**Driverless green-tyre carrier with expanding chuck**

**Who and why**
- We sell driverless vehicles to tyre plants through integrators. Their fitters install and maintain them.
- Plants move uncured (green) tyres from building machine to press. Tread and sidewall must not be touched, so the chuck holds one tyre, axis upright, by its upper bead.

**The tyre**
- Up to 20 kg; beads from 14 to 22 inches (356 to 559 mm).
- Stations hand over from above, with the upper bead 1,350 ± 5 mm above the floor.
- Grip at most 50 N at any one place; grip or release within 5 s.
- The tyre stays held if power fails.
- No oil or grease may reach the rubber.

**Driving**
- 1.5 m/s; turns on the spot in a 1 m aisle.
- Ramps to 3 %; dips and rises to 10 mm.
- Standing loaded, it doesn't topple when someone knocks the tyre with 100 N, 1.3 m above the floor.
- Meets ISO 3691-4 for driverless trucks.

**Size, mass, power**
- Empty, at most 650 mm wide, 750 mm long and 1,550 mm high, at any chuck setting.
- At most 110 kg without tyre.
- 25.6 V battery, to suit the plants' floor chargers; 550 W rated draw; 8 hours on a charge.

**Site and service**
- Indoors, 10 to 40 °C, damp near the presses.
- A fitter with hand tools changes a battery or drive wheel in 20 minutes.

**Volume and cost**
- 100 a year.
- Works cost at most €20,000; all tooling together at most €40,000.

## Design

## What a tall, light load asks for

Loaded, the carrier weighs about 120 kg: 100 kg of its own and 20 kg of tyre. The tyre hangs 1.35 m up on a footprint of 650 × 750 mm at most, so stability rules the layout. I estimate the loaded centre of mass at 560 mm.

The load cases:
- **Driving:** 0.5 m/s² takes 60 N, a 3 % ramp 35 N, rolling at 0.03 another 35 N. Together that is 130 N, or 6.5 N m at each of two 200 mm wheels.
- **A knock:** 100 N at 1.3 m, which one finger may have to take on top of its grip.
- **The tyre's weight:** 200 N on six fingers, 33 N each.

## Choosing the wheels and the chuck

| Choice | Option | At the brief's limits | Result |
|---|---|---|---|
| Wheels | Driven axle in the middle, castors in the corners | 650 × 750 sweeps √(325² + 375²) = 496 mm radius | Fits the 1 m aisle; chosen |
| | Driven axle 150 mm from the rear | √(325² + 600²) = 682 mm radius | Needs 1.36 m |
| Chuck | Scissor links on a central column | Fingers stay upright and at one height | Chosen |
| | Fingers on radial slides under the tyre | 140 N at about 480 mm puts 67 N m on one slide | Heavy guides |
| | Fingers hinged at the foot, 360 mm long | 102 mm of travel tilts the bead's seat by 16° | No seat suits every bead |

## Keeping it on its wheels

Four low twin-wheel castors stand at ±190 and ±192 mm, in the very corners. An 8 mm steel floor plate puts about 13 kg near the floor, and the sides and ends of the box above are only 2 mm aluminium.

With castors trailing inward the support lies 178 mm from the centre line. Overturning takes 1,177 N × 178 / 1,300 = 161 N. The drive wheels carry 400 N of the weight, so the far castors lift earlier, at 777 × 178 / 1,300 = 106 N. The same sum gives 2.1 m/s² sideways. The controls hold acceleration to 0.5, braking to 1.0 and bends to 0.7 m/s².

## Drive wheels that follow the floor

Each wheel sits on a milled arm that swings ±5.9° about a pivot 120 mm ahead of the axle, so it follows 12 mm each way. The coil spring gives 97 N at 182 mm from the pivot, which is 147 N at the wheel. The module's own weight brings that to about 200 N. With the wheel fully down about 125 N is left; at a friction of 0.6 that drives 75 N, against 65 N needed.

A bought 200 W gearmotor gives 0.64 N m × 20 × 0.9 = 11.5 N m, nearly twice the need. At 143 rpm the carrier does 1.5 m/s. Two 6004 bearings carry the shaft. With 275 N on the wheel the outer one sees 275 × 34 / 20 = 470 N. Side force at the tread, at most 0.6 × 275 = 165 N, adds 165 × 100 / 20 = 825 N. Together that is about a quarter of its static rating.

## Gripping a soft bead

The lower hub is fixed and the upper one slides 69 mm, moving the finger pivots from radius 97 to 247 mm. The fingers don't change height, so the tyre's weight puts no load on the actuator.

A spring alone would follow a relaxing bead. In a 14-inch bead, though, the links turn 3.65 N at the hub into 1 N outward, so the spring's 342 N gives only 16 N a finger, and a shove folds the chuck. A screw alone can't follow the bead. I use both: the screw adds 540 N, so (342 + 540) / 3.65 / 6 = 40 N a finger. The hub's cross pin has 2 mm of float in the push tube, and within it the spring follows the rubber.

The Tr16x4 screw has a lead angle of 5.2° and locks itself if its friction is above about 0.09. Grease can take it below that, so the chuck motor has a spring brake, 20 mm long, that shuts when power fails. Even without friction, the screw's 540 N and the 365 N that a 100 N shove on one finger adds at the hub ask only 905 × 0.004 / 2π / 10 = 0.06 N m of the brake; it holds 0.2. The drive opens it through the motor's own cable. A 100 W motor with 10:1 gives 1 kN at 20 mm/s; 1 kN needs about 1.7 N m at the screw and the motor gives 2.9.

The links turn on 8 mm steel pins in dry polymer bushes; each finger's upper pin slides dry in an acetal block. Grip and knock on one finger, 140 N, put 140 × 360 / 300 = 168 N across the end of its outer links at any setting. Over 150 mm that is 25 N m, or 43 MPa on the pair's 591 mm³ at the middle holes.

## Materials and processes at 100 a year

The tooling limit rules out injection moulds for covers this size. They are vacuum-formed, and their walls lean inward to leave the tool. Most structure is laser-cut plate.

| Pieces | Material | Process |
|---|---|---|
| Floor plate | Steel S235, 8 mm | Laser-cut, reamed, tapped |
| Bridges, shelf, cover stay | Steel S235, 4 mm | Laser-cut, bent |
| Posts; deck, side plates, bulkhead | Aluminium 6061 | Sawn; laser-cut |
| Swing arms; hub housings | Aluminium 6061 | Milled; turned |
| Hood, lid, rear panel, visor | ABS, 3.5 mm (visor 3) | Vacuum-formed, routed |
| Bumper halves | EPDM | Moulded |
| Box sides, ends, brows; box floor | Aluminium 5052, 2 mm; steel, 3 mm | Laser-cut, bent (ends flat) |
| Top plate; carrier and centring plates | Steel; aluminium 6061 | Laser-cut |
| Flange, pedestal, sleeve, fork ring, cap | Aluminium 6061 | Turned, milled |
| Column | Stainless 304 tube, 40 × 5 | Ground |
| Outer links; inner links | Aluminium 6061 | Laser-cut; milled |
| Link pins | 42CrMo4 | Turned, nickel-plated |
| Spines; jaws; slot blocks; clevises | Aluminium; PA6; acetal; aluminium | Laser-cut; the rest milled |

Gearmotors, wheels, castors, bearings, lead screw, battery and most electronics are bought.

## Why one scanner isn't enough

A second safety scanner would take a large bite out of €20,000, so there is one, at the front. Behind, only the bumper guards. At 0.12 m/s it needs 2 mm to switch, 6 mm of reaction and 7 mm of braking: 15 of its 20 mm stroke. Reversing is therefore slow. But a 900 mm tyre reaches 450 − 25 = 425 mm behind the axle, past the bumper, and would meet a person first: a second scanner must guard the rear after all. It has to leave the battery's way out free, and its place is still to be drawn.

## Cables

The battery feeds a 40 A breaker, a contactor and three drives. Motor cables leave toward the arm pivots and rise to their drives through slots in the shelf. One round connector joins base and box, and no cable runs on the links.

## Assembly and service

Posts are dowelled to the floor plate, then come drive modules, bumper, bridges, castors, shelf, side plates, bulkhead, deck and lid. Box and chuck follow. The hood is lowered over them before the fingers go on; battery, visor and rear panel come last.

In service the chuck folds to 319 × 341 mm, and the hood lifts off over it through its 323 × 378 mm opening. That takes ten screws, visor and rear panel included. The battery slides 190 mm out on its rails and is then lifted away.

## Check against the brief

- **20 kg, 14 to 22 inches:** met. The weight bends a spine by at most 33 × 68 / 213 = 10.5 MPa at its holes; 6061-T6 yields at about 240. The folded jaws span 345 mm; spread, they seat beads to about 585 mm. A 14-inch bead leaves 5.5 mm all round, so stopping that accurately under a station is to be tested.
- **Bead at 1,350 ± 5 mm:** met as drawn; the straight part of the sloping seat lies at 1,348 to 1,351 mm. That leaves 3 mm below and 4 mm above for tolerances and castor wear; to be measured.
- **Tread and sidewall untouched:** as drawn the jaws reach in through the beads and carry only the upper one; whether a soft sidewall sags onto them is to be tested.
- **50 N grip:** set to 40 N by motor current; to be tested, as screw friction varies.
- **5 s:** met for the full stroke, 69 / 20 = 3.5 s; the slow last approach to the bead has to fit in the other 1.5 s, to be timed.
- **Held without power:** met by calculation, as the chuck motor's brake holds 0.2 N m against 0.06 even if the screw has no friction; to be tested with the screw greased.
- **No grease on rubber:** met at the links; the greased screw is inside the box.
- **1.5 m/s:** met forward; reverse is held to 0.12 m/s.
- **1 m aisle:** met, about 705 mm swept empty, 830 mm with the wider stance. The tyre sits 25 mm ahead of the axle, so one 900 mm across would sweep 950 mm.
- **3 % ramp, 10 mm dips and rises:** ramp met on dry, even floor, where the heavier base asks 130 × 130 / 120 / 2 = 70 N of the 200 × 0.6 = 120 N at each wheel. In a dip on the ramp only 75 N is left, and damp may take friction below the 0.56 needed: not shown. Friction has to be measured on damp floor, and stronger wheel springs fitted if it falls short. Sloping dips and rises to be tested, square rises of 10 mm missed. A square 10 mm edge asks 194 × 22.4 / 20 = 217 N at each castor, 434 N at a pair, and the treads give about 240 N, so rises must slope. Do they all, in the plants you sell to? Square ones would need larger castors and a taller base; such castors need more room to swivel and would take back part of the wider stance. The station switch hangs 15 mm above the floor, so a 10 mm rise leaves it 5 mm.
- **Size:** met, 569 × 668 × 1,403 mm with the chuck fully spread. The bumper, now 538 × 656 mm, grows to 628 × 746 mm with the wider stance.
- **110 kg:** about 100 kg by the drawn volumes and the bought parts' weights, cables not counted; to be weighed. The wider stance and rear scanner add about 10 kg, which with the cables goes past the limit: missed until weight comes off. A 6 mm floor plate in the wider stance would save about 4.5 kg.
- **100 N knock:** topples sideways only at 161 N by calculation, but rocks from 106 N; forward both come a little earlier, as box and tyre sit 25 mm ahead of the axle; to be tested. Nobody may lean on the load. Someone will, and for that the stance is too narrow: missed. Castors and bumper must move 45 mm outward all round, still within 650 × 750 mm, which raises toppling to 1,177 × 223 / 1,300 = 202 N. Floor plate, bridges, covers and cable runs have to be redrawn to suit, and a lean then has to be tested.
- **25.6 V, 550 W:** met for the hardest driving, which takes 141 N with the heavier base: 141 × 1.5 / 0.8 + 57 = 321 W. As a rating it needs a lasting current limit in the drives, which isn't in the model yet; only their 15 A peaks are. It must hold the motors to 394 W, which takes 493 W at 80 %; the electronics take 50 W, and 7 W are kept for the rear scanner. Short peaks are higher.
- **8 hours:** 1,536 Wh allows 192 W on average, and steady driving needs about 120 W; to be tested.
- **ISO 3691-4:** missed until a second scanner guards the rear; its mount, its slot in the rear panel and its inputs have to be worked out. The rest is to be tested.
- **10 to 40 °C, damp:** slots let the nylon jaws grow; to be tested.
- **20-minute service:** to be tested.
- **Cost and tooling:** not costed; parts and moulds have to be priced before release. Formed covers and laser-cut plate serve them; the second scanner still has to be priced.

The model that follows doesn't have the wider stance and the rear scanner yet, and we won't release the carrier without them. The castors' size waits for your answer on the rises.

design.py (build123d, millimetres) builds the pieces and their assembly, and ends with product, the parts list, where each made piece names the folder of its shop programs. Part 1 of 4:

FILE: design.py
"""Driverless carrier for green tyres: differential-drive base, equipment box and six-finger expanding chuck."""

import functools
import math

from build123d import *


# ---- Body: four arcs in plan, leaning in toward a domed top. +y is forward, the drive axle lies at y = 0.
# height, half width, half length, corner x, corner y, corner radius
SKIN_ROWS = [(30, 247, 306, 216, 252, 7), (170, 241, 301, 208, 248, 10), (320, 225, 294, 195, 243, 16), (470, 200, 285, 178, 238, 22)]
CROWN_Z, CROWN_R, BROW_R = 466, 1600, 12
WALL, SEAM = 3.5, 1  # the formed hood and rear panel, and the seam between them
RIM_Z = 67  # the bumper gives way under the covers' rim
LID_W, LID_YS, LID_R, LID_SEAM = 320, (-160, 215), 20, 1.5  # the lid stays under the box; the hood lifts off round it, over the box and the folded chuck; the seam's ends
HOOK_X, HOOK_Y, HOOK_T, HOOK_H, HOOK_TOOTH, HOOK_HOLE = 30, 248, 6, 16, 8, 11  # two hooks hold the rear panel's foot in the rear bridge
PANEL_TILT, PANEL_LIFT = 2, 10  # the rear panel is tilted, lifted so far off its hooks, and drawn off
SEAM_X, SEAM_Z, SEAM_LEAN = 148, 55, 3.5  # the hood meets the rear panel
PANEL_TOP, PANEL_R = 428.5, 6  # the seam along the rear panel's top
VISOR_Y, VISOR_LOW, VISOR_HIGH = 160, 102, 372
VISOR_T, VISOR_GAP, VISOR_LAP, VISOR_LOW_LAP, VISOR_HIGH_LAP = 3, 0.2, 16, 34, 24  # the visor laps over the edges of the hood's front opening
SCAN_Z, SCAN_SLOT, SCAN_SLOT_Y, SCAN_SLOT_R = 166, 32, 178, 5
WINDOW_W, WINDOW_H, WINDOW_R, WINDOW_Z = 58, 50, 6, 242
FACET_Y, FACET_LOW, FACET_HIGH = -274, 295, 364  # flat under the control strip
SCOOP_Y, SCOOP_Z, SCOOP_HALF, SCOOP_TOP_HALF, LEDGE_SLOPE, HOLLOW_R = -260, 130, 102, 126, 36, 10
STRIP_W, STRIP_H, STRIP_T, STRIP_Z = 234, 38, 2, 337
SOCKET_X, STOP_X = -99, 87
DEVICE_XS = [-71 + 24 * k for k in range(6)]  # key, button, two lamps, two buttons
HOLE_16, HOLE_22 = 16.2, 22.3  # IEC 60947-5-1 panel holes
SOUNDER_Y, SOUNDER_Z, SOUNDER_D = 85, 412, 52
SOUNDER_HOLE, SOUNDER_NUT = 40.4, (40, 48, 5)  # M40x1.5
VISOR_SCREW, LOW_SCREW, HIGH_SCREW = (172, 120), (226, 84), (208, 402)  # |y| and z of the cover screws
VISOR_TOP_SCREW, INSERT = (172, 358), (5.6, 3.4, 8, 1)  # into inserts in the hood: body, its length, flange, its thickness
PANEL_SCREW, PANEL_PLAY, COVER_HOLE = (125, 412), 0.05, 5.5  # |x| and z; the formed wall is a little thicker there
BUMPER_OUT, BUMPER_IN, BUMPER_TOP, BUMPER_GAP, BUMPER_BEVEL = 22, 6, RIM_Z - SEAM, 4, 3
BUMPER_WALL, BUMPER_ROOF, BUMPER_BACK, BUMPER_FOOT = 2, 2.5, 3, (16, 3)  # a hollow safety edge of 55 Shore A, open below, bonded to the floor plate by its foot
RIB_T, RIB_PITCH, END_RIBS, SIDE_RIBS = 2, 20, 22, 13  # the ribs back the switch until it closes, then buckle: 20 of stroke at ends and corners
RIBBON_T, RIBBON_H, RIBBON_UP, RIBBON_END = 4, 14, 2, 12  # the safety switch that lies behind the nose of each half of the bumper
RIBBON_OUT, RIBBON_LEAD_Z, RIBBON_NOTCH = BUMPER_OUT - BUMPER_WALL, 5, (7, 9)  # its lead leaves through a notch
SHUT_OFF_LEAN = 5  # of that notch and of the castors' room, where the bumper's mould shuts steel on steel

# ---- Chassis
FLOOR_Z, FLOOR_T = 37, 8  # the floor plate is heavy and the box light, which keeps the centre of mass low
FLOOR_ROW = (FLOOR_Z, 256, 290, 209, 245, 7)  # its ends and corners stay behind the bumper's stroke
FLOOR_TOP = FLOOR_Z + FLOOR_T
POST, POST_X, POST_Y = 30, 133, 120
POST_FACE_X, POST_FACE_Y = POST_X + POST / 2, POST_Y + POST / 2
POST_SCREWS, POST_DOWELS, POST_DOWEL = [(0, 9), (0, -9)], [(9.5, 0), (-9.5, 0)], (4, 14)  # the dowels square each post, and with it the wheel's axis
DECK_Z, DECK_T, DECK_W, DECK_FRONT, DECK_REAR = 430, 10, 300, 155, -175
DECK_TOP = DECK_Z + DECK_T
LAND_POST, LAND_R = 20, 55  # standoffs under the flat of the lid
SHEET_T = 4  # bridges, shelf and stay
CASTOR_X, CASTOR_Y, CASTOR_WELL = 190, 192, 96  # low twin castors stand in the very corners, and swivel under the bumper's roof
CASTOR_D, CASTOR_W, CASTOR_TRACK, CASTOR_H, CASTOR_TRAIL = 60, 16, 28, 80, 12
CASTOR_HEAD, CASTOR_STEM, CASTOR_AXLE, CASTOR_NUT = 44, (12, 45), 10, (18, 10.8, 14.4)
BRIDGE_Z = 100
BRIDGE_HALF, BRIDGE_SHOULDER, BRIDGE_NOSE, BRIDGE_WINDOW = 175, (217, 174), [(196, 243), (50, 264)], (170, 70)
BRIDGE_POST, BRIDGE_LOW_Z, BRIDGE_HIGH_Z = (140, 236), 127, 153
TAB_W = 20
SHELF_Z, SHELF_W, SHELF_FLANGE_Z, SHELF_WAY, SHELF_WINDOW = 174, 356, 142, (130, 30, 120), (136, 116)
SHELF_TOP = SHELF_Z + SHEET_T
SHELF_GAP, SHIM = 2, (30, 35, 9)  # the shelf lies against the rear posts; shims, peeled to suit, fill the gap at the front ones
PLATE_T = 5  # side plates and bulkhead
SIDE_PLATE_Z, SIDE_SCREW_ZS = (200, 405), (215, 390)
BULKHEAD_Z, POST_SCREW_ZS = (190, 426), (230, 370)  # the bulkhead is screwed to the front posts, the battery to the rear ones
STAY_Y, STAY_SCREW, STAY_HORN = (150, 222), (60, 163), (150, 100)
BATTERY, RAIL, RAIL_SCREW, RAIL_THREAD = (200, 260, 190), (15, 345, 30), (88, 70), 18  # the battery slides out to the rear, over the switchgear
RAIL_FRONT, RAIL_STOP = 95, (-120, 21)  # y and height of the screw in each rail that catches a cleat under the battery
BATTERY_DRAW, BATTERY_LIFT, CLEAT, HANDLE = 190, 8, (17, 12, 10), (120, 40, 132)  # drawn so far, it still lies on the rails; then it is lifted over the stops
BATTERY_Z = SHELF_TOP + RAIL[2]
CHARGER, CHARGER_Y, CHARGER_HOLES, CHARGER_WAY = (120, 50, 9), -110, 100, 16
STATION_AT, STATION_D, STATION_L = (-85, 118), 30, 70  # coded switch that reads a tag in the floor of each guarded station, beside the lane of the charging contacts
STATION_Z, STATION_NUT = 15, (36, 5)  # its face, set between two nuts: a tag 2 deep and 10 aside is 20 away, and it is sure to 24
LIGHT_W, LIGHT_H, LIGHT_PATH, LIGHT_BEND, LIGHT_FEED, LIGHT_WAY = 10, 8, [(35, 281), (132, 266)], 40, (218, 134), 10
SCANNER, SCANNER_Z, SCANNER_OFF, SCANNER_HOLES = (102, 106, 104), 188, 40, (70, 60)
BOARD, BOARD_HOLES, BOARD_Z, BOARD_OFF = (120, 90, 1.6), (110, 80), 305, 8
BOARD_ROWS = {-38: ("button", "lamp 1", "lamp 2", "bus"), 38: ("light 1", "light 2", "light 3", "light 4", "sounder", "supply")}
BOARD_PLUGS = {label: (13 * (k - (len(row) - 1) / 2), y) for y, row in BOARD_ROWS.items() for k, label in enumerate(row)}

# Bought electrical units: length, width, height, and each plug's side and place along it
SAFETY_ENDS = {"-x": ("speed 2", "speed 1", "station", "bumper 1", "scanner", "link", "brake 2", "brake 1", "supply"),
               "+x": ("coil 1", "coil 2", "bumper 2", "drive 1", "drive 2", "drive 3", "reset", "release", "stop", "box")}
SAFETY_SLOTS = [(across, up) for up in (-9, 9) for across in (-42, -28, -14, 14, 28, 42)]
UNITS = {
    "Motor drive": (110, 70, 28, {"supply": ("-y", -42), "motor": ("-y", -14), "safety": ("-y", 14), "encoder": ("-y", 42), "bus in": ("+y", -40), "bus out": ("+y", -20), "input 1": ("+y", 0), "input 2": ("+y", 20), "input 3": ("+y", 40)}),
    "Computer": (190, 84, 45, {label: ("+z", 23 * (k - 3.5)) for k, label in enumerate(("serial", "can", "scanner", "battery", "service", "radio", "safety", "supply"))}),
    "Safety controller": (110, 96, 38, {label: (side, *slot) for side, labels in SAFETY_ENDS.items() for label, slot in zip(labels, SAFETY_SLOTS)}),
    "Converter": (110, 56, 28, {"plus": ("+x", 14), "minus": ("+x", -14), "precharge": ("+y", 30), "board": ("+y", 0), "safety": ("-x", -14), "computer": ("-x", 14)}),
    "Radio": (50, 60, 24, {"data": ("+z", 0)}),
    "Contactor": (56, 36, 52, {"in": ("+z", 21), "coil": ("+z", 0), "out": ("+z", -21)}),
    "Breaker": (56, 30, 56, {"in": ("+z", -21), "charge": ("+z", -7), "logic": ("+z", 7), "out": ("+z", 21)}),
    "Distribution block": (56, 36, 34, {label: ("+z", 14 * (k - 1.5), across) for across, row in ((-10, ("minus", "charge", "return", "plus")), (10, ("right", "precharge", "box", "left"))) for k, label in enumerate(row)}),
    "Precharge resistor": (50, 20, 16, {"in": ("+z", -15), "out": ("+z", 15)}),
}
UNIT_EAR, UNIT_BASE, PLUG_D, PLUG_L = 18, 3, 12, 8
SCANNER_PLUGS = {"power": (-30, 35), "data": (30, 35)}
BEND = 3.3  # of every cable, in diameters
DRIVE_Z, SAFETY_Z, CONVERTER_Z, COMPUTER_Z, RADIO_AT = 305, 276, 364, 380, (-78, 236)
GEAR_X, CONTACTOR_Y, BREAKER_Y, PRECHARGE_AT = 44, 166, 208, (103, 190)  # switchgear on the rear bridge

# ---- Drive modules; places along the axle count from the middle of the vehicle
WHEEL_D, WHEEL_W, TRACK, TYRE_T = 200, 40, 400, 6
AXLE_Z = WHEEL_D / 2
WHEEL_IN = (TRACK - WHEEL_W) / 2
WHEEL_DISH_D, WHEEL_WEB, WHEEL_HOLES, WHEEL_HOLE_D, WHEEL_HOLE_R = 172, 20, 10, 25, 60
WHEEL_WELL, WELL_R, WELL_X = (70, 196), 16, 207  # wide enough to draw the wheel off its shaft
WHEEL_WASHER, CARRIER_WASHER = (8.4, 30, 4), (6.4, 30, 4)  # thick, as each bridges a wide hole
ARM_IN, ARM_T, ARM_HUB_R, ARM_EYE_R, ARM_TAIL, ARM_TAIL_H = POST_FACE_X + 1, 27.8, 39, 18, 78, 30
ARM_OUT = ARM_IN + ARM_T
ARM_WINDOW = (70, 46, 24)
ARM_SWING, PIVOT_Z = 5.9, 66  # a low pivot keeps driving and braking from lifting the body or the wheel
PIVOT_AT = (POST_Y, PIVOT_Z - AXLE_Z)
PIVOT_D, PIVOT_L, PIVOT_BORE, PIVOT_WASHER = 16, 30, 18, (13, 24, 2.5)  # ISO 7089, 12
SPRING_Y, SPRING_D, SPRING_WIRE, SPRING_COILS, SPRING_FREE = -62, 27, 2.5, 10, 95  # 200 N on each wheel; the rest of the weight steadies the body on its castors
SPRING_PLACES = [(k * (ARM_IN + ARM_T / 2), SPRING_Y) for k in (1, -1)]
SPRING_L = SHELF_Z - AXLE_Z - ARM_TAIL_H / 2
BUFFER_D, BUFFER_TIP, BUFFER_H, BUFFER_STUD, BUFFER_THREAD = 20, 10, 20, 18, 7
PILOT_D, PILOT_H, MOUNT_D, MOUNT_R = 50, 3, 76, 31.5  # flange of both sizes of gearmotor
REDUCER_L, MOTOR_D, MOTOR_L, BRAKE_D, BRAKE_L, ENCODER_D, ENCODER_L = 46, 70, 50, 46, 25, 40, 15
ENCODER_SOCKETS = {"drive": 7, "safety": -7}  # of a wheel's encoder
HUB_IN, HUB_FLANGE_OUT, HUB_OUT = 153, 183, 195
BEARING_6004 = (20, 42, 12)
INNER_BEARING_X, SPACER_L = 160, 8
OUTER_BEARING_X = INNER_BEARING_X + BEARING_6004[2] + SPACER_L
CIRCLIP_GROOVE = (44.5, 1.85)  # DIN 472, 42
SHAFT_IN, SHAFT_COLLAR_X, SHAFT_OUT, STUB_D, SHAFT_THREAD = 127, 154, 219.5, 14, 17
STUB_KEY, WHEEL_KEY = (5, 16, 3, 139), (6, 14, 3.5, 209.5)  # DIN 6885: width, length, depth in the shaft, place

# ---- Box; its pieces are drawn about the column
BOX_Y, BOX_W, BOX_L, BOX_Z, BOX_TOP, BOX_BEVEL, BOX_T = 25, 268, 354, 481, 835, 20, 2
FOOT_X, FOOT_Y, FOOT_D, FOOT_COLLAR_D, FOOT_COLLAR_Z = 112, 138, 22, 32, 459
TRAY_T, TRAY_FLANGE_Z = 3, 526
RETURN_W, LEDGE_W = 28, 28  # flanges of the box sides
SIDE_SCREW_Y, SIDE_SCREW_Z = 145, 512
END_SCREW_X, END_SCREW_ZS, END_NOTCH = 117, (499, 783), (10, 3)
BROW_LEDGE, BROW_SCREW = (164, 20), (60, 143)  # the bevel over each end is screwed under the top plate
BOX_STOP_Z, LEGEND_D = 772, 60
TARGET, TARGET_T, TARGET_Y, TARGET_ZS, TARGET_FRONT_Z = 100, 8, 120, (584, 762), 634
SENSOR_X, SENSOR_HOLE, SENSOR_SEAT, SENSOR_BALL = -52, 12.2, (22, 11), (16, 9)
SENSOR_LEAN = 15  # of its beam, rearward from upright: it meets the tyre's wall between two fingers
DUCT_Y, DUCT_D, DUCT_L = -115, 44, 26  # the harness goes up into the box here
CONNECTOR_X, CONNECTOR_Z, CONNECTOR_D, CONNECTOR_PLUG, CONNECTOR_TAIL = -70, 530, 32, 38, 22  # just inside the box's rear end
PLUG_BRACKET_W, PLUG_BRACKET_SCREW = 56, (18, 20)
BOX_DRIVE_Y = 95
TOP_PLATE, TOP_SCREW = (226, 312, 6), (95, 110)
CARRIER, CARRIER_SCREW = (204, 292, 10), (55, 120)
CENTRING, CENTRING_SCREW = (190, 192, 15), (76, 78)
CARRIER_SLACK, CENTRING_SLACK, DRIVE_WAY_D = 9, 11, 150  # wide holes let the chuck be centred
CARRIER_Z = BOX_TOP + TOP_PLATE[2]
CENTRING_Z = CARRIER_Z + CARRIER[2]
FLANGE_Z = CENTRING_Z + CENTRING[2]

# ---- Chuck drive
ROD_D, ROD_L, ROD_X = 14, 165, 42
CHUCK_BRAKE_L = 20  # shorter than the wheels' brakes, so that the motor's cable passes under the encoder
DRIVE_PLATE, DRIVE_PLATE_T, DRIVE_RECESS = 104, 8, 2  # the recess centres the screw housing
DRIVE_PLATE_Z = CENTRING_Z - ROD_L - DRIVE_PLATE_T
THRUST_Z = DRIVE_PLATE_Z + DRIVE_RECESS
THRUST_H, THRUST_BORE = 42, 25
BEARING_7200, THRUST_NUT, THRUST_PITCH, THRUST_RING = (10, 30, 9), (10, 18, 7.6), 0.75, (10, 16, 5)  # the journal lies under the Tr16x4's root of 11.5; the ring is its shoulder
LEAD_D, LEAD, LEAD_L, LEAD_END_D, LEAD_END_L, LEAD_THREAD = 16, 4, 118, 9, 64, 9
LEAD_KEY = (3, 16, 1.8, -53)
NUT_Z, NUT_BODY, NUT_FLANGE, NUT_HOLE_R = 716, (28, 28), (48, 10), 19
COLLAR_Z, COLLAR_H, COLLAR_NECK, COLLAR_FLOOR = NUT_Z + NUT_FLANGE[1], 20, (32, 10), 4  # the neck keeps the weld away from the threads
COLLAR_D, COLLAR_NOTCH = 64, 13  # it stands out beyond the nut and its screws, so the limit switches see nothing else
PUSH_D, PUSH_WALL = 25, 3
PUSH_Z = COLLAR_Z + COLLAR_FLOOR
PUSH_SLOT_W, PUSH_ABOVE = 8.3, 20  # the cross pin lies in a closed slot: the screw lifts it to fold the chuck, and pulls it down to grip and lock
GRIP_FLOAT = 2  # so far the spring follows a bead that relaxes
SWITCH_X, SWITCH_FOOT, SWITCH_SLOT, BRACKET_T = 46, (32, 9), (18.4, 12.4), 3
SWITCH_NOSE = SWITCH_X - COLLAR_D / 2 - 2

# ---- Chuck
FINGERS = 6
FINGER_ANGLES = [30 + 360 / FINGERS * k for k in range(FINGERS)]
FLANGE_D, FLANGE_T, FLANGE_BOLT_R, SPIGOT_D, SPIGOT_H, RECESS = 180, 18, 78, 80, 6, 3
BOSS_D, BOSS_TOP = 100, FLANGE_T + 4  # the ring round the pedestal's foot
PEDESTAL_Z, PEDESTAL_D, PEDESTAL_BOLT_R, SET_SCREW_Z = FLANGE_Z + FLANGE_T - RECESS, 88, 31, 940
LUG_W, LUG_H, LUG_R, LUG_CORE_R = 22, 24, 62, 33
LOW_PIN_Z, HUB_PIN_R, FINGER_PIN_R = 990, 52, 245
LINK_L, LINK_W, OUTER_T, INNER_T, LINK_PLAY = 300, 18, 6, 12, 0.2
REACH = FINGER_PIN_R - HUB_PIN_R
RISE = math.sqrt(LINK_L**2 - REACH**2)
LINK_ANGLE = math.degrees(math.atan2(RISE, REACH))
HIGH_PIN_Z = LOW_PIN_Z + RISE
STROKE = (-2, 67)  # at the upper switch the jaws span 345, and pass a 14 inch bead
SWITCH_ZS = (COLLAR_Z + STROKE[0] + 1, COLLAR_Z + COLLAR_H + STROKE[1] - 1)  # each sees the steel collar 1 before its stop, and can be set 3 each way
PIN_D, PIN_PLAY, PIN_HEAD, BUSH_D, CLIP = 8, 0.05, (11, 2), 10, (6, 12, 0.7)  # DIN 6799, 6
PIN_END, CLIP_GROOVE = 3, CLIP[2] + 0.05
LONG_BUSH, CROSS_PIN_L, CROSS_PIN_SEAT = 20, 70, 7.97  # the cross pin is pressed into the fork ring
LONG_GRIP, SHORT_GRIP = LUG_W + 2 * (LINK_PLAY + OUTER_T), LUG_W
COLUMN_D, COLUMN_WALL, COLUMN_TOP = 40, 5, 1397
COLUMN_PLAY = 0.04  # ground to f7 for the slider's wrapped bushes, ISO 3547
CUFF_D, CUFF_L = 46, 72  # the bright cuff on the column, over the lower hub
SLEEVE_D, SLEEVE_BORE, SLEEVE_BELOW, SLEEVE_HEAD_D, SLEEVE_ABOVE, SLEEVE_BUSH_L = 56, 44, 110, 68, 30, 20
RING_T, RING_CORE_R, FORK_FLOOR_R = 20, 38, 38.5
CAP_D, CAP_Z, CAP_H, CAP_TAPER, CAP_DISC = 72, 1357, 46, (62, 14), (50, 2)
CAP_SEAT, CAP_PIN_Z = (62, 16), 1385  # the spring reaches up into the cap
GRIP_SPRING_D, GRIP_WIRE, GRIP_COILS, GRIP_FREE, GRIP_PILOT = 60, 4.2, 7, 195, (49, 4)  # 180 to 360 N; shot-peened, as it makes a stroke for every tyre
GRIP_SPRING_L = CAP_Z + CAP_SEAT[1] - HIGH_PIN_Z - SLEEVE_ABOVE
# A finger is drawn about its lower pin: x outward, z up.
FINGER_W, SPINE_X, SPINE_T, SPINE_LOW, SPINE_HIGH = 46, 15, 8, -118, 342
JAW_X = SPINE_X + SPINE_T
SPINE_HOLE_D, SPINE_HOLE_ZS = 26, (-80, -40, 70, 125, 180)
JAW_SCREW_Y, JAW_FACE_SCREW_ZS, JAW_BACK_SCREW_Z = 17, (-104, 29), 322
JAW_SLIDE = (-1, 3)  # the nylon jaw grows with damp and warmth: its back screws, only snug, slide so far in slots of the spine
# x, z and corner radius: the shank, the swell under the lower bead, the shoulder and tip for the upper bead
JAW_OUTLINE = [(JAW_X, SPINE_LOW, 0), (34, SPINE_LOW, 2), (34, 60, 30), (44, 102, 20), (40, 150, 60), (49, 245, 200), (68, 342, 10), (68, 357, 4), (45, 363, 10),
               (44, 395, 5), (19, 395, 5), (19, 366, 3), (29, 358, 7), (JAW_X, 345, 0)]
BLOCK_X, BLOCK_LOW, BLOCK_HIGH, BLOCK_SLOT, BLOCK_NUT_ZS, BLOCK_NUT_X = -11, 202, 344, (226, 310), (212, 328), 2
BLOCK_NUT_HOLE, BLOCK_SCREW_DEPTH = 8.1, 21  # barrel nuts
CLEVIS_X, CLEVIS_H, CLEVIS_BASE = -10, 22, 4

PITCH = {3: 0.5, 4: 0.7, 5: 0.8, 6: 1, 8: 1.25, 12: 1.75}
CLEAR = {3: 3.4, 4: 4.5, 5: 5.5, 6: 6.6, 8: 9, 12: 13}
CLINCH = {4: (5.4, 7.9, 2), 5: (6.4, 8.7, 2), 6: (8.7, 11, 4)}  # hole, body, height
UP = (Align.CENTER, Align.CENTER, Align.MIN)
DOWN = (Align.CENTER, Align.CENTER, Align.MAX)


# ---------------------------------------------------------------- shared features


def facing(point, normal, x_dir=None):
    """The place at a point whose z axis is the normal."""
    return Plane(point, x_dir=x_dir, z_dir=normal).location


def corners(x, y):
    return [(i * x, j * y) for j in (1, -1) for i in (1, -1)]


def ring_of(radius, count, start=0):
    return [(radius * math.cos(a), radius * math.sin(a)) for a in (math.radians(start + 360 / count * k) for k in range(count))]


def bolt_ring(radius):
    """Four places on the diagonals."""
    return ring_of(radius, 4, 45)


def steps(rows, bore=False, edge=0.5):
    """Diameter and height of each corner of a turned outline; rows are (diameter, from, to), and every outside corner is broken."""
    way, points = -1 if bore else 1, []
    for k, (d, low, high) in enumerate(rows):
        for z, into, other in ((low, 1, k - 1), (high, -1, k + 1)):
            room = way * (d - rows[other][0]) / 2 if 0 <= other < len(rows) else edge * 2
            cut = min(edge, room / 2)
            points += [(d - 2 * way * cut, z), (d, z + into * cut)][::into] if cut > 0 else [(d, z)]
    return points


def section(outside, inside=None):
    """Half section of a turned piece."""
    inside = inside or [(0, outside[0][1]), (0, outside[-1][1])]
    with BuildSketch(Plane.XZ) as half:
        Polygon(*[(d / 2, z) for d, z in outside + inside[::-1]], align=None)
    return half.sketch


def rounded(points):
    """A polygon through (x, y, corner radius)."""
    with BuildSketch() as outline:
        Polygon(*[p[:2] for p in points], align=None)
        for x, y, radius in points:
            if radius:
                fillet(outline.vertices().sort_by_distance((x, y, 0))[0], radius)
    return outline.sketch


def blind_thread(d, depth):
    """A tapped hole below z = 0, drilled three pitches deeper."""
    with BuildPart() as hole:
        Cylinder(d / 2, depth, align=DOWN)
        Cylinder((d - PITCH[d]) / 2, depth + 3 * PITCH[d], align=DOWN)
    return hole.part


def countersunk(d, depth):
    """A clearance hole below z = 0 for an ISO 10642 head."""
    with BuildPart() as hole:
        Cylinder(CLEAR[d] / 2, depth, align=DOWN)
        Cone(d / 2, 1.12 * d, 0.62 * d, align=DOWN)
    return hole.part


def keyway(key, shaft_d):
    """A closed DIN 6885 keyway on the +x side of a shaft along z."""
    width, length, depth, place = key
    with BuildPart() as slot:
        with BuildSketch(Plane.YZ.offset(shaft_d / 2 - depth)):
            with Locations((0, place)):
                SlotOverall(length, width, rotation=90)
        extrude(amount=width)
    return slot.part


def bend_radius(t):
    return t if t < 3 else 1.25 * t


def past_fold(edge, t, angle, leg):
    """The place at the far end of a flange."""
    r = bend_radius(t)
    return edge * Pos(0, 0, r) * Rot(angle, 0, 0) * Pos(0, leg, -r)


def fold(edge, width, t, angle, leg, taper=0, corner=3):
    """A bend and its flange. edge: x runs along the sheet's edge, y leaves the sheet, z points to the inside of the bend."""
    with BuildPart() as flange:
        with BuildSketch(Plane.XZ):
            Rectangle(width, t, align=(Align.CENTER, Align.MAX))
        revolve(axis=Axis((0, 0, bend_radius(t)), (1, 0, 0)), revolution_arc=angle)
        tip = width / 2 - taper
        extrude(past_fold(Location(), t, angle, 0) * rounded([(-width / 2, 0, 0), (width / 2, 0, 0), (tip, leg, corner), (-tip, leg, corner)]), -t)
    return edge * flange.part


def sheet_edge(point, outward, inside):
    return facing(point, inside, Vector(outward).cross(Vector(inside)))


def beyond(point, normal):
    """All that lies on the normal's side of a plane."""
    with BuildPart() as block:
        with Locations(facing(point, normal)):
            Box(2000, 2000, 1000, align=UP)
    return block.part


# ---------------------------------------------------------------- covers


def plan(row, inset=0):
    """The body's outline at one row, moved inward by inset."""
    _, half_w, half_l, corner_x, corner_y, corner_r = row
    side_r = ((half_w - corner_x) ** 2 + corner_y**2) / (2 * (half_w - corner_x))
    end_r = ((half_l - corner_y) ** 2 + corner_x**2) / (2 * (half_l - corner_y))
    a, b = side_r - half_w, end_r - half_l
    apart = math.hypot(a, b)
    along = ((side_r - inset) ** 2 - (end_r - inset) ** 2 + apart**2) / (2 * apart)
    across = math.sqrt((side_r - inset) ** 2 - along**2)
    x, y = (along * a + across * b) / apart - a, (across * a - along * b) / apart
    with BuildSketch() as outline:
        with BuildLine():
            for k in (1, -1):
                ThreePointArc((k * x, -k * y), (k * (half_w - inset), 0), (k * x, k * y))
                ThreePointArc((k * x, k * y), (0, k * (half_l - inset)), (-k * x, k * y))
        make_face()
        fillet(outline.vertices(), max(corner_r - inset, 2))
    return outline.sketch


@functools.cache
def skin(inset=0):
    """The solid body; with inset = WALL, the room under the covers."""
    with BuildPart() as body:
        loft([Pos(0, 0, row[0]) * plan(row, inset) for row in SKIN_ROWS])
        with Locations(Location((0, 0, CROWN_Z - CROWN_R), (90, 0, -90))):
            Sphere(CROWN_R - inset, mode=Mode.INTERSECT)
        fillet(body.faces().filter_by(GeomType.SPHERE)[0].edges(), BROW_R - inset)
    return body.part


def crease(solid, edge):
    """Whether the faces meet at an angle there."""
    normals = [face.normal_at(edge @ 0.5) for face in solid.faces() if any(edge.is_same(other) for other in face.edges())]
    return normals[0].get_angle(normals[-1]) > 5


@functools.cache
def rear_skin(inset=0):
    """The body with the facet and scoop of its rear face."""

    def hollow(*faces):
        with BuildPart() as room:
            with Locations((0, -300, 250)):
                Box(600, 200, 600)
            planes = [Plane(point, z_dir=normal).offset(-inset) for point, normal in faces]
            for plane in planes:
                split(bisect_by=plane)
            fillet([e for e in room.edges() if sum(abs(plane.to_local_coords(e.center()).Z) < 0.001 for plane in planes) == 2], HOLLOW_R + inset)
        return room.part

    deep, tall, ledge = SCOOP_Y - FACET_Y, FACET_LOW - SCOOP_Z, math.radians(LEDGE_SLOPE)
    flare = SCOOP_TOP_HALF - SCOOP_HALF - deep
    with BuildPart() as body:
        add(skin(inset))
        add(hollow(((0, SCOOP_Y, SCOOP_Z), (0, -tall, -deep)), ((0, SCOOP_Y, SCOOP_Z), (0, -math.cos(ledge), math.sin(ledge))),
                   *[((k * SCOOP_HALF, SCOOP_Y, SCOOP_Z), (-k * tall, -tall, flare)) for k in (1, -1)]), mode=Mode.SUBTRACT)
        fillet([e for e in body.edges() if e.center().Z > FLOOR_TOP and crease(body.part, e)], HOLLOW_R - inset)
        add(hollow(((0, FACET_Y, 0), (0, -1, 0)), ((0, FACET_Y, FACET_HIGH), (0, -4, -1)), ((0, FACET_Y, FACET_LOW), (0, -7, 1))), mode=Mode.SUBTRACT)
    return body.part


@functools.cache
def hood_skin(inset=0):
    """The body with the flat on its crown."""
    with BuildPart() as body:
        add(skin(inset))
        add(beyond((0, 0, DECK_TOP + LAND_POST + WALL - inset), (0, 0, 1)), mode=Mode.SUBTRACT)
    return body.part


@functools.cache
def on_skin(start, way, inset):
    """The place where a line from inside leaves the body; its z axis points out."""
    point, normal = max(skin(inset).solid().find_intersection_points(Axis(start, way)), key=lambda hit: hit[0].dot(Vector(way)))
    return facing(point, normal, Vector(0, 0, 1).cross(normal))


def on_wall(side, y, z, inset=0):
    """On the right (1) or left (-1) wall."""
    return on_skin((0, y, z), (side, 0, 0), inset)


def on_end(side, x, z, inset=0):
    """On the right or left half of the front face."""
    return on_skin((side * x, 0, z), (0, 1, 0), inset)


def cover_screw_place(side, y, z):
    return on_wall(side, y, z, WALL) * Pos(0, 0, WALL)


def visor_screw_places(screw):
    return [cover_screw_place(side, *screw) * Pos(0, 0, VISOR_GAP + VISOR_T) for side in (1, -1)]


def panel_screw_place(side):
    return Rot(0, 0, 180) * on_end(side, *PANEL_SCREW, WALL) * Pos(0, 0, WALL + PANEL_PLAY)


def rear_outline(gap=0, low=RIM_Z):
    """Of the rear panel, seen along y; with a gap, of the opening that it closes."""
    right = [(SEAM_X - SEAM + gap + (z - SEAM_Z) * math.tan(math.radians(SEAM_LEAN)), z, r) for z, r in ((low, 0), (PANEL_TOP + gap, PANEL_R + gap))]
    return Plane.XZ * rounded(right + [(-x, z, r) for x, z, r in right[::-1]])


def lid_outline(gap=0):
    """Of the lid, seen from above; with a gap, of the opening that it closes."""
    with BuildSketch() as outline:
        with Locations((0, sum(LID_YS) / 2)):
            RectangleRounded(LID_W + 2 * gap, LID_YS[1] - LID_YS[0] + 2 * gap, LID_R + gap)
    return outline.sketch


def lid_holes():
    """Places and diameters."""
    dome = lambda x, y: CROWN_Z - (x * x + y * y) / (2 * CROWN_R)
    holes = [(Pos(x, y, DECK_TOP + LAND_POST + WALL), CLEAR[5]) for x, y in ring_of(LAND_R, 3, 90)]
    return holes + [(Pos(x, y, dome(x, y)), FOOT_D + 2) for x, y in corners(FOOT_X, FOOT_Y)] + [(Pos(0, DUCT_Y, dome(0, DUCT_Y)), DUCT_D + 1)]


def make_lid():
    with BuildPart() as lid:
        add(hood_skin())
        add(hood_skin(WALL), mode=Mode.SUBTRACT)
        extrude(lid_outline(), CROWN_Z, mode=Mode.INTERSECT)
        for place, d in lid_holes():
            with Locations(place):
                Cylinder(d / 2, 5 * WALL, mode=Mode.SUBTRACT)
    return lid.part


def hood_holes():
    """Places and diameters."""
    holes = []
    for side in (1, -1):
        holes += [(cover_screw_place(side, -y, z), COVER_HOLE) for y, z in (LOW_SCREW, HIGH_SCREW)]
        holes += [(cover_screw_place(side, *VISOR_SCREW), COVER_HOLE), (cover_screw_place(side, *VISOR_TOP_SCREW), INSERT[0])]
    return holes + [(on_wall(1, SOUNDER_Y, SOUNDER_Z), SOUNDER_HOLE)]


OPENING_Y, OPENING_ZS, OPENING_R = VISOR_Y + VISOR_LAP, (VISOR_LOW + VISOR_LOW_LAP, VISOR_HIGH - VISOR_HIGH_LAP), 10


def make_hood():
    with BuildPart() as hood:
        add(hood_skin())
        add([hood_skin(WALL), beyond((0, 0, RIM_Z), (0, 0, -1))], mode=Mode.SUBTRACT)
        extrude(rear_outline(SEAM, 0), 400, dir=(0, -1, 0), mode=Mode.SUBTRACT)
        extrude(lid_outline(LID_SEAM), CROWN_Z, mode=Mode.SUBTRACT)
        with BuildSketch(Plane.YZ):  # scanner and computer are reached here
            with Locations((OPENING_Y, OPENING_ZS[0])):
                RectangleRounded(200, OPENING_ZS[1] - OPENING_ZS[0], OPENING_R, align=Align.MIN)
        extrude(amount=300, both=True, mode=Mode.SUBTRACT)
        for place, d in hood_holes():
            with Locations(place):
                Cylinder(d / 2, 5 * WALL, mode=Mode.SUBTRACT)
    return hood.part


def make_visor():
    with BuildPart() as visor:
        add(skin(-VISOR_GAP - VISOR_T))
        add(skin(-VISOR_GAP), mode=Mode.SUBTRACT)
        with Locations((0, VISOR_Y, VISOR_LOW)):
            Box(600, 300, VISOR_HIGH - VISOR_LOW, align=(Align.CENTER, Align.MIN, Align.MIN), mode=Mode.INTERSECT)
        with BuildSketch(Plane.YZ):  # the scanner looks out through this slot
            with Locations((SCAN_SLOT_Y, SCAN_Z)):
                RectangleRounded(200, SCAN_SLOT, SCAN_SLOT_R, align=(Align.MIN, Align.CENTER))
        extrude(amount=300, both=True, mode=Mode.SUBTRACT)
        with BuildSketch(Plane.XZ):  # window over its display
            with Locations((0, WINDOW_Z)):
                RectangleRounded(WINDOW_W, WINDOW_H, WINDOW_R)
        extrude(amount=-400, mode=Mode.SUBTRACT)
        with Locations(*visor_screw_places(VISOR_SCREW), *visor_screw_places(VISOR_TOP_SCREW)):
            Cylinder(COVER_HOLE / 2, 4 * WALL, mode=Mode.SUBTRACT)
    return visor.part


def strip_holes():
    return [(SOCKET_X, HOLE_22), *[(x, HOLE_16) for x in DEVICE_XS], (STOP_X, HOLE_22)]


def rear_panel_holes():
    """Places and diameters."""
    return [(facing((x, FACET_Y, STRIP_Z), (0, -1, 0)), d) for x, d in strip_holes()] + [(panel_screw_place(side), COVER_HOLE) for side in (1, -1)]


def make_rear_panel():
    with BuildPart() as panel:
        add(rear_skin())
        add(rear_skin(WALL), mode=Mode.SUBTRACT)
        extrude(rear_outline(), 400, dir=(0, -1, 0), mode=Mode.INTERSECT)
        for place, d in rear_panel_holes():
            with Locations(place):
                Cylinder(d / 2, 5 * WALL, mode=Mode.SUBTRACT)
    return panel.part


def make_panel_hook():
    """Drawn on its side: x forward, y up. Its slanted face is solvent-welded behind the ledge of the panel's scoop."""
    slope, low, half = math.radians(LEDGE_SLOPE), BRIDGE_Z + SHEET_T + SEAM, HOOK_TOOTH / 2
    ledge = lambda z: (SCOOP_Y + WALL / math.cos(slope) - (SCOOP_Z - z) * math.tan(slope), z, 0)
    tip, high = BRIDGE_Z - half, low + HOOK_H
    with BuildPart() as hook:
        extrude(rounded([ledge(low), (-HOOK_Y - half, low, 1), (-HOOK_Y - half, tip, 3), (half - HOOK_Y, tip, 3), (half - HOOK_Y, high, 6), ledge(high)]), HOOK_T, dir=(0, 0, 1))
    return hook.part


def make_control_strip():
    with BuildPart() as strip:
        with BuildSketch():
            RectangleRounded(STRIP_W, STRIP_H, 2)
            for x, d in strip_holes():
                with Locations((x, 0)):
                    Circle(d / 2, mode=Mode.SUBTRACT)
        extrude(amount=STRIP_T)
    return strip.part


def wheel_wells(grow=0):
    with BuildSketch() as wells:
        with Locations((WELL_X, 0), (-WELL_X, 0)):
            RectangleRounded(*[size + 2 * grow for size in WHEEL_WELL], WELL_R + grow)
    return wells.sketch


def bumper_room(grow=0):
    """What the bumper's back wall goes round; beside the wheels, where it has no foot, the wall is twice as thick."""
    with BuildSketch() as room:
        add(plan(FLOOR_ROW, BUMPER_BACK - grow))
        add(plan(SKIN_ROWS[0], BUMPER_IN - grow), mode=Mode.INTERSECT)
        add(wheel_wells(2 * grow))
    return room.sketch


@functools.cache
def bumper_hollows():
    """The cells between the ribs, the castors' room, the switch's groove and the notch for its lead."""
    row, first_rib, height = SKIN_ROWS[0], (BUMPER_GAP + RIB_T) / 2, BUMPER_TOP - FLOOR_TOP - BUMPER_ROOF
    rib_ys = [first_rib + k * RIB_PITCH for k in range(SIDE_RIBS)]
    with BuildPart() as hollows:
        with BuildSketch():
            add(plan(row, RIBBON_T + BUMPER_WALL - RIBBON_OUT))
            add(bumper_room(BUMPER_BACK), mode=Mode.SUBTRACT)
            with Locations((0, first_rib)):
                Rectangle(800, 400, align=(Align.CENTER, Align.MIN), mode=Mode.INTERSECT)
            with Locations(*[(0, y) for y in rib_ys]):
                Rectangle(800, RIB_T, mode=Mode.SUBTRACT)
            with Locations((0, rib_ys[-1])), GridLocations(RIB_PITCH, 0, END_RIBS, 1):
                Rectangle(RIB_T, 100, align=(Align.CENTER, Align.MIN), mode=Mode.SUBTRACT)
        extrude(amount=height)
        with Locations(*corners(CASTOR_X, CASTOR_Y)[:2]):
            Cone(CASTOR_WELL / 2, CASTOR_WELL / 2 - height * math.tan(math.radians(SHUT_OFF_LEAN)), height, align=UP)
        with BuildSketch():
            add(plan(row, -RIBBON_OUT))
            add(plan(row, RIBBON_T - RIBBON_OUT), mode=Mode.SUBTRACT)
            with Locations((0, RIBBON_END - 2)):
                Rectangle(800, 400, align=(Align.CENTER, Align.MIN), mode=Mode.INTERSECT)
        extrude(amount=RIBBON_UP + RIBBON_H)
        with BuildSketch():
            Rectangle(RIBBON_NOTCH[0], row[2] + RIBBON_OUT - RIBBON_T / 2, align=(Align.CENTER, Align.MIN))
        extrude(amount=RIBBON_NOTCH[1], taper=SHUT_OFF_LEAN)
    return hollows.part


def make_bumper():
    height, (foot_w, foot_t) = BUMPER_TOP - FLOOR_TOP, BUMPER_FOOT
    with BuildPart() as bumper:
        extrude(plan(SKIN_ROWS[0], -BUMPER_OUT), height)
        chamfer(bumper.edges().group_by(Axis.Z)[-1], BUMPER_BEVEL)
        add(beyond((0, BUMPER_GAP / 2, 0), (0, -1, 0)), mode=Mode.SUBTRACT)
        with BuildSketch(Plane.XY.offset(foot_t)):
            add(bumper_room())
        extrude(amount=height, mode=Mode.SUBTRACT)
        with BuildSketch():
            add(plan(FLOOR_ROW, foot_w))
            add(wheel_wells())
        extrude(amount=foot_t, mode=Mode.SUBTRACT)
        add(bumper_hollows(), mode=Mode.SUBTRACT)
    return bumper.part


# ---------------------------------------------------------------- chassis


def at_posts(points):
    return [(post_x + x, post_y + y) for post_x, post_y in corners(POST_X, POST_Y) for x, y in points]


def make_floor_plate():
    with BuildPart() as plate:
        with BuildSketch():
            add(plan(FLOOR_ROW))
            with Locations(*corners(CASTOR_X, CASTOR_Y)):
                Circle(CASTOR_WELL / 2, mode=Mode.SUBTRACT)
            fillet([v for v in vertices() if math.hypot(abs(v.X) - CASTOR_X, abs(v.Y) - CASTOR_Y) < CASTOR_WELL / 2 + 0.1], 2)
            add(wheel_wells(), mode=Mode.SUBTRACT)
            for places, d in (
                (at_posts(POST_SCREWS), CLEAR[6]),
                (at_posts(POST_DOWELS), POST_DOWEL[0]),
                (corners(*LIGHT_FEED), LIGHT_WAY),
                ([STATION_AT], STATION_D + 0.5),
                (corners(*BRIDGE_POST), 6),
                (SPRING_PLACES, CLEAR[6]),
                ([(k * CHARGER_HOLES / 2, CHARGER_Y) for k in (1, -1)], CLEAR[6]),
                ([(0, CHARGER_Y)], CHARGER_WAY),
            ):
                with Locations(*places):
                    Circle(d / 2, mode=Mode.SUBTRACT)
        extrude(amount=FLOOR_T)
    return plate.part


PIVOT_SEAT = PIVOT_WASHER[1] + 0.5


def make_post():
    length = DECK_Z - FLOOR_TOP
    along_x = [(PIVOT_Z, 12), *[(z, 5) for z in SIDE_SCREW_ZS]]
    along_y = [(BRIDGE_LOW_Z, 6), (BRIDGE_HIGH_Z, CLEAR[6]), *[(z, 5) for z in POST_SCREW_ZS]]
    with BuildPart() as post:
        Box(POST, POST, length, align=UP)
        with Locations((0, 0, length)):
            add(blind_thread(8, 20), mode=Mode.SUBTRACT)
        with Locations(*[facing((x, y, 0), (0, 0, -1)) for x, y in POST_SCREWS]):
            add(blind_thread(6, 14), mode=Mode.SUBTRACT)
        with Locations(*POST_DOWELS):
            Cylinder(POST_DOWEL[0] / 2, POST_DOWEL[1] - FLOOR_T + 1, align=UP, mode=Mode.SUBTRACT)
        for holes, normal in ((along_x, (1, 0, 0)), (along_y, (0, 1, 0))):
            for z, d in holes:
                with Locations(facing((0, 0, z - FLOOR_TOP), normal)):
                    Hole(d / 2)
        with Locations(facing((POST / 2, 0, PIVOT_Z - FLOOR_TOP), (1, 0, 0))):  # a washer of 300 HV takes the pivot's shoulder
            Cylinder(PIVOT_SEAT / 2, PIVOT_WASHER[2], align=DOWN, mode=Mode.SUBTRACT)
    return post.part


def cover_tab(wall, sheet_z):
    """A tab of the sheet at that height that lies against that place inside a cover: its edge, bend angle and length, and the place of its screw."""
    normal = wall.z_axis.direction
    lean, outward = math.asin(normal.Z), Vector(normal.X, normal.Y, 0).normalized()
    way, r = 1 if wall.position.Z > sheet_z else -1, bend_radius(SHEET_T)
    inside_z = sheet_z + SHEET_T * (way > 0)
    drop = inside_z + way * r - wall.position.Z
    back = (r + SHEET_T + 0.1 + drop * math.sin(lean)) / math.cos(lean)
    root = wall.position - outward * back
    leg = -way * (back * math.sin(lean) + drop * math.cos(lean)) + 9
    down = Pos(0, 0, -sheet_z)
    return down * sheet_edge((root.X, root.Y, inside_z), outward, (0, 0, way)), 90 + way * math.degrees(lean), leg, down * wall


def tab_root(wall, sheet_z):
    """The two corners of the outline between which a tab leaves the right half of its sheet."""
    edge = cover_tab(wall, sheet_z)[0]
    return sorted((tuple((edge * Pos(k * TAB_W / 2, 0, 0)).position)[:2] for k in (1, -1)), key=lambda p: p[1] / p[0])


def tabbed_plate(right, walls, sheet_z):
    """A cross plate from the right half of its outline, with a tapped tab at each of those places."""
    with BuildPart() as plate:
        with BuildSketch():
            Polygon(*right, *[(-x, y) for x, y in right[::-1]], align=None)
        extrude(amount=SHEET_T)
        for wall in walls:
            edge, angle, leg, hole = cover_tab(wall, sheet_z)
            add(fold(edge, TAB_W, SHEET_T, angle, leg))
            with Locations(hole):
                Cylinder(4 / 2, 2 * SHEET_T + 1, mode=Mode.SUBTRACT)
    return plate.part


def unit_holes(name):
    return [(k * (UNITS[name][0] + UNIT_EAR) / 2, 0) for k in (1, -1)]


def bridge(screw, tapped=(), window=None, shoulder=(), hooks=()):
    r = bend_radius(SHEET_T)
    start = POST_FACE_Y + SHEET_T + r
    walls = [on_wall(side, *screw, WALL) for side in (1, -1)]
    with BuildPart() as plate:
        add(tabbed_plate([(BRIDGE_HALF, start), *shoulder, *tab_root(walls[0], BRIDGE_Z), *BRIDGE_NOSE], walls, BRIDGE_Z))
        add(fold(sheet_edge((0, start, SHEET_T), (0, -1, 0), (0, 0, 1)), 2 * BRIDGE_HALF, SHEET_T, 90, SHELF_TOP - BRIDGE_Z - SHEET_T - r))
        if window:
            with BuildSketch():
                with Locations((0, CASTOR_Y - 5)):
                    RectangleRounded(*window, 20)
            extrude(amount=SHEET_T, mode=Mode.SUBTRACT)
        for places, d in ((corners(CASTOR_X, CASTOR_Y)[:2], CLEAR[12]), (corners(*BRIDGE_POST)[:2], CLEAR[6]), (tapped, 4), (hooks, HOOK_HOLE)):
            if places:
                with Locations(*places):
                    Hole(d / 2)
        with Locations(*[facing((k * POST_X, POST_FACE_Y, z - BRIDGE_Z), (0, 1, 0)) for k in (1, -1) for z in (BRIDGE_LOW_Z, BRIDGE_HIGH_Z)]):
            Hole(CLEAR[6] / 2, SHEET_T + 1)
    return plate.part


def make_front_bridge():
    return bridge(VISOR_SCREW, window=BRIDGE_WINDOW)


def make_rear_bridge():
    gear = [(k * GEAR_X + x, y) for k in (1, -1) for name, y in (("Contactor", CONTACTOR_Y), ("Breaker", BREAKER_Y)) for x, _ in unit_holes(name)]
    return bridge(LOW_SCREW, gear + [(PRECHARGE_AT[0], PRECHARGE_AT[1] + y) for y, _ in unit_holes("Precharge resistor")], shoulder=[BRIDGE_SHOULDER], hooks=corners(HOOK_X, HOOK_Y)[:2])


RISER_L = BRIDGE_Z - CASTOR_H
RISER_OUTSIDE, RISER_INSIDE = steps([(CASTOR_HEAD, 0, RISER_L)]), [(CLEAR[12], z) for z in (0, RISER_L)]


def make_castor_riser():
    with BuildPart() as riser:
        revolve(section(RISER_OUTSIDE, RISER_INSIDE), Axis.Z)
    return riser.part


def make_cover_stay():
    z = DECK_Z - SHEET_T
    walls, ends = [on_wall(side, *HIGH_SCREW, WALL) for side in (1, -1)], [on_end(side, *PANEL_SCREW, WALL) for side in (1, -1)]
    with BuildPart() as stay:
        add(tabbed_plate([(POST_X, STAY_Y[0]), *tab_root(walls[0], z), (STAY_HORN[0], STAY_Y[1]), *tab_root(ends[0], z), (STAY_HORN[1], STAY_Y[1])], walls + ends, z))
        with Locations(*corners(*STAY_SCREW)[:2]):
            Hole(CLEAR[6] / 2)
        with BuildSketch():
            with Locations((0, sum(STAY_Y) / 2 + 8)):
                SlotOverall(2 * STAY_HORN[1], 28)
        extrude(amount=SHEET_T, mode=Mode.SUBTRACT)
    return stay.part


def make_shelf():
    r = bend_radius(SHEET_T)
    half, middle = POST_Y - POST / 2 - SHELF_GAP / 2 - SHEET_T - r, -SHELF_GAP / 2
    way_x, way_w, way_l = SHELF_WAY
    with BuildPart() as shelf:
        with BuildSketch():
            with Locations((0, middle)):
                Rectangle(SHELF_W, 2 * half)
            with Locations((way_x, 0), (-way_x, 0)):  # motor cables
                SlotOverall(way_l, way_w, rotation=90, mode=Mode.SUBTRACT)
            RectangleRounded(*SHELF_WINDOW, 15, mode=Mode.SUBTRACT)
            with Locations(*corners(*RAIL_SCREW), *SPRING_PLACES):
                Circle(CLEAR[6] / 2, mode=Mode.SUBTRACT)
        extrude(amount=SHEET_T)
        for k in (1, -1):
            add(fold(sheet_edge((0, middle + k * half, 0), (0, k, 0), (0, 0, -1)), SHELF_W, SHEET_T, 90, SHELF_Z - r - SHELF_FLANGE_Z))
        with Locations(*[facing((k * POST_X, 0, BRIDGE_HIGH_Z - SHELF_Z), (0, 1, 0)) for k in (1, -1)]):
            Hole(CLINCH[6][0] / 2)
    return shelf.part


def make_battery_rail():
    """It lies on the shelf and on the rear bridge's flange."""
    with BuildPart() as rail:
        with Locations((0, RAIL_FRONT)):
            Box(*RAIL, align=(Align.CENTER, Align.MAX, Align.MIN))
        with Locations(*[facing((0, k * RAIL_SCREW[1], 0), (0, 0, -1)) for k in (1, -1)]):
            add(blind_thread(6, RAIL_THREAD), mode=Mode.SUBTRACT)
        with Locations(facing((0, *RAIL_STOP), (1, 0, 0))):
            Hole(6 / 2)
    return rail.part

def make_deck():
    with BuildPart() as deck:
        with BuildSketch():
            with Locations((0, (DECK_FRONT + DECK_REAR) / 2)):
                RectangleRounded(DECK_W, DECK_FRONT - DECK_REAR, 12)
            with Locations((POST_X - 28, 0), (28 - POST_X, 0)):
                RectangleRounded(50, 190, 15, mode=Mode.SUBTRACT)
            for places, d in ((corners(FOOT_X, FOOT_Y), 8), (ring_of(LAND_R, 3, 90), 5), (corners(*STAY_SCREW)[2:], 6), ([(0, DUCT_Y)], DUCT_D + 12)):
                with Locations(*places):
                    Circle(d / 2, mode=Mode.SUBTRACT)
        extrude(amount=DECK_T)
        with Locations(*[(x, y, DECK_T) for x, y in corners(POST_X, POST_Y)]):
            add(countersunk(8, DECK_T), mode=Mode.SUBTRACT)
    return deck.part


def upright_plate(half, heights, holes):
    """A plate between two posts; its y is the height above the floor. holes: places and their diameter."""
    with BuildPart() as plate:
        with BuildSketch():
            with Locations((0, sum(heights) / 2)):
                RectangleRounded(2 * half, heights[1] - heights[0], 6)
            for places, d in holes:
                with Locations(*places):
                    Circle(d / 2, mode=Mode.SUBTRACT)
        extrude(amount=PLATE_T)
    return plate.part


def side_plate(*holes):
    fixing = [(k * POST_Y, z) for k in (1, -1) for z in SIDE_SCREW_ZS]
    return upright_plate(POST_FACE_Y, SIDE_PLATE_Z, [(fixing, CLEAR[5]), ([(x, DRIVE_Z) for x, _ in unit_holes("Motor drive")], 4), *holes])


def make_right_plate():
    return side_plate(([(x, BOARD_Z + y) for x, y in corners(BOARD_HOLES[0] / 2, BOARD_HOLES[1] / 2)], 3))


def make_left_plate():
    return side_plate(([(x, z) for name, z in (("Safety controller", SAFETY_Z), ("Converter", CONVERTER_Z)) for x, _ in unit_holes(name)], 4))


def scanner_holes():
    return [(x, SCANNER_Z + SCANNER[2] / 2 + z) for x, z in corners(SCANNER_HOLES[0] / 2, SCANNER_HOLES[1] / 2)]


def make_bulkhead():
    units = [(x, COMPUTER_Z) for x, _ in unit_holes("Computer")] + [(x - RADIO_AT[0], RADIO_AT[1]) for x, _ in unit_holes("Radio")]
    fixing = [(k * POST_X, z) for k in (1, -1) for z in POST_SCREW_ZS]
    return upright_plate(POST_FACE_X, BULKHEAD_Z, [(fixing + scanner_holes(), CLEAR[5]), (units, 4)])


def make_light_board():
    with BuildPart() as board:
        with BuildSketch():
            RectangleRounded(*BOARD[:2], 3)
            with GridLocations(*BOARD_HOLES, 2, 2):
                Circle(3.2 / 2, mode=Mode.SUBTRACT)
        extrude(amount=BOARD[2])
    return board.part


# ---------------------------------------------------------------- drive modules; z runs outward along the axle


def make_swing_arm():
    """Turned over, it is the left arm too."""
    window_x, window_l, window_w = ARM_WINDOW
    reach = math.hypot(*PIVOT_AT)
    with BuildSketch() as lever:
        Circle(ARM_HUB_R)
        with Locations((reach, 0)):
            Circle(ARM_EYE_R)
        lean = math.asin((ARM_HUB_R - ARM_EYE_R) / reach)
        flank = [(x + r * math.sin(lean), r * math.cos(lean)) for x, r in ((reach, ARM_EYE_R), (0, ARM_HUB_R))]
        Polygon(*flank, *[(x, -y) for x, y in flank[::-1]], align=None)
        with Locations((window_x, 0)):
            SlotOverall(window_l, window_w, mode=Mode.SUBTRACT)
    with BuildPart() as arm:
        with BuildSketch():
            add(lever.sketch, rotation=math.degrees(math.atan2(PIVOT_AT[1], PIVOT_AT[0])))
            with Locations((-ARM_TAIL / 2, 0)):
                RectangleRounded(ARM_TAIL, ARM_TAIL_H, 2)
        extrude(amount=ARM_T)
        fillet([e for e in arm.edges().filter_by(Axis.Z) if -ARM_HUB_R < e.center().X < -ARM_HUB_R / 2], 9)
        for place, d in (((0, 0), PILOT_D), (PIVOT_AT, PIVOT_BORE)):
            with Locations(place):
                Hole(d / 2)
            chamfer(arm.edges().filter_by(GeomType.CIRCLE).filter_by(lambda e: abs(e.radius - d / 2) < 0.01 and e.is_closed), 0.5)
        with Locations(*bolt_ring(MOUNT_R)):
            Hole(CLEAR[6] / 2)
        with Locations(facing((SPRING_Y, 0, ARM_T / 2), (0, 1, 0))):  # the buffer's stud, from either side
            Hole(6 / 2)
    return arm.part


HUB_OUTSIDE = steps([(PILOT_D - 0.04, HUB_IN, ARM_OUT), (MOUNT_D, ARM_OUT, HUB_FLANGE_OUT), (PILOT_D, HUB_FLANGE_OUT, HUB_OUT)])
HUB_INSIDE = steps([(BEARING_6004[1], HUB_IN, OUTER_BEARING_X + BEARING_6004[2]), (36, OUTER_BEARING_X + BEARING_6004[2], HUB_OUT)], bore=True)


def make_hub_housing():
    groove_d, groove_w = CIRCLIP_GROOVE
    with BuildPart() as housing:
        revolve(section(HUB_OUTSIDE, HUB_INSIDE), Axis.Z)
        with Locations((0, 0, OUTER_BEARING_X)):
            Cylinder(groove_d / 2, groove_w, align=DOWN, mode=Mode.SUBTRACT)
        with Locations(*[(x, y, HUB_FLANGE_OUT) for x, y in bolt_ring(MOUNT_R)]):
            Hole(CLEAR[6] / 2)
    return housing.part


SHAFT_OUTSIDE = steps([(STUB_D - 0.02, SHAFT_IN, SHAFT_COLLAR_X), (25, SHAFT_COLLAR_X, INNER_BEARING_X), (BEARING_6004[0] + 0.01, INNER_BEARING_X, SHAFT_OUT)])  # k5 under the bearings


def make_wheel_shaft():
    with BuildPart() as shaft:
        revolve(section(SHAFT_OUTSIDE), Axis.Z)
        add([keyway(STUB_KEY, STUB_D), keyway(WHEEL_KEY, BEARING_6004[0])], mode=Mode.SUBTRACT)
        with Locations((0, 0, SHAFT_OUT)):
            add(blind_thread(8, SHAFT_THREAD), mode=Mode.SUBTRACT)
    return shaft.part


SPACER_OUTSIDE, SPACER_INSIDE = steps([(26, 0, SPACER_L)], edge=0.3), steps([(BEARING_6004[0] + 0.2, 0, SPACER_L)], bore=True, edge=0.3)


def make_bearing_spacer():
    with BuildPart() as spacer:
        revolve(section(SPACER_OUTSIDE, SPACER_INSIDE), Axis.Z)
    return spacer.part


def thick_washer(bore, outer, thickness):
    with BuildPart() as washer:
        Cylinder(outer / 2, thickness, align=UP)
        Hole(bore / 2)
    return washer.part


def make_wheel_washer():
    return thick_washer(*WHEEL_WASHER)


def coil(outer, wire, length):
    with BuildPart() as spring:
        Cylinder(outer / 2, length, align=UP)
        Hole(outer / 2 - wire)
    return spring.part


def make_wheel_spring():
    return coil(SPRING_D, SPRING_WIRE, SPRING_L)


# ---------------------------------------------------------------- box

FOOT_OUTSIDE = steps([(FOOT_D, 0, FOOT_COLLAR_Z - DECK_TOP), (FOOT_COLLAR_D, FOOT_COLLAR_Z - DECK_TOP, FOOT_COLLAR_Z - DECK_TOP + 3), (FOOT_D, FOOT_COLLAR_Z - DECK_TOP + 3, BOX_Z - DECK_TOP)])
FOOT_INSIDE = [(CLEAR[8], z) for z in (0, BOX_Z - DECK_TOP)]


def make_box_foot():
    with BuildPart() as foot:
        revolve(section(FOOT_OUTSIDE, FOOT_INSIDE), Axis.Z)
    return foot.part


def make_box_floor():
    r = bend_radius(TRAY_T)
    half, length = BOX_W / 2 - BOX_T - TRAY_T - r, BOX_L - 4 * BOX_T - 2
    with BuildPart() as tray:
        with BuildSketch():
            Rectangle(2 * half, length)
            clinched = [(x, BOX_DRIVE_Y) for x, _ in unit_holes("Motor drive")] + [(CONNECTOR_X + x, DUCT_Y - BOX_Y + y) for x, y in plug_bracket_holes()]
            for places, d in (([(x, y - BOX_Y) for x, y in corners(FOOT_X, FOOT_Y)], CLEAR[8]), ([(0, DUCT_Y - BOX_Y)], DUCT_D), (clinched, CLINCH[4][0])):
                with Locations(*places):
                    Circle(d / 2, mode=Mode.SUBTRACT)
        extrude(amount=TRAY_T)
        for k in (1, -1):
            add(fold(sheet_edge((k * half, 0, TRAY_T), (k, 0, 0), (0, 0, 1)), 2 * SIDE_SCREW_Y + 20, TRAY_T, 90, TRAY_FLANGE_Z - BOX_Z - TRAY_T - r))
        with Locations(*[facing((0, k * SIDE_SCREW_Y, SIDE_SCREW_Z - BOX_Z), (1, 0, 0)) for k in (1, -1)]):
            Hole(CLINCH[6][0] / 2)
    return tray.part


def plug_bracket_holes():
    return corners(*PLUG_BRACKET_SCREW)[1::2]
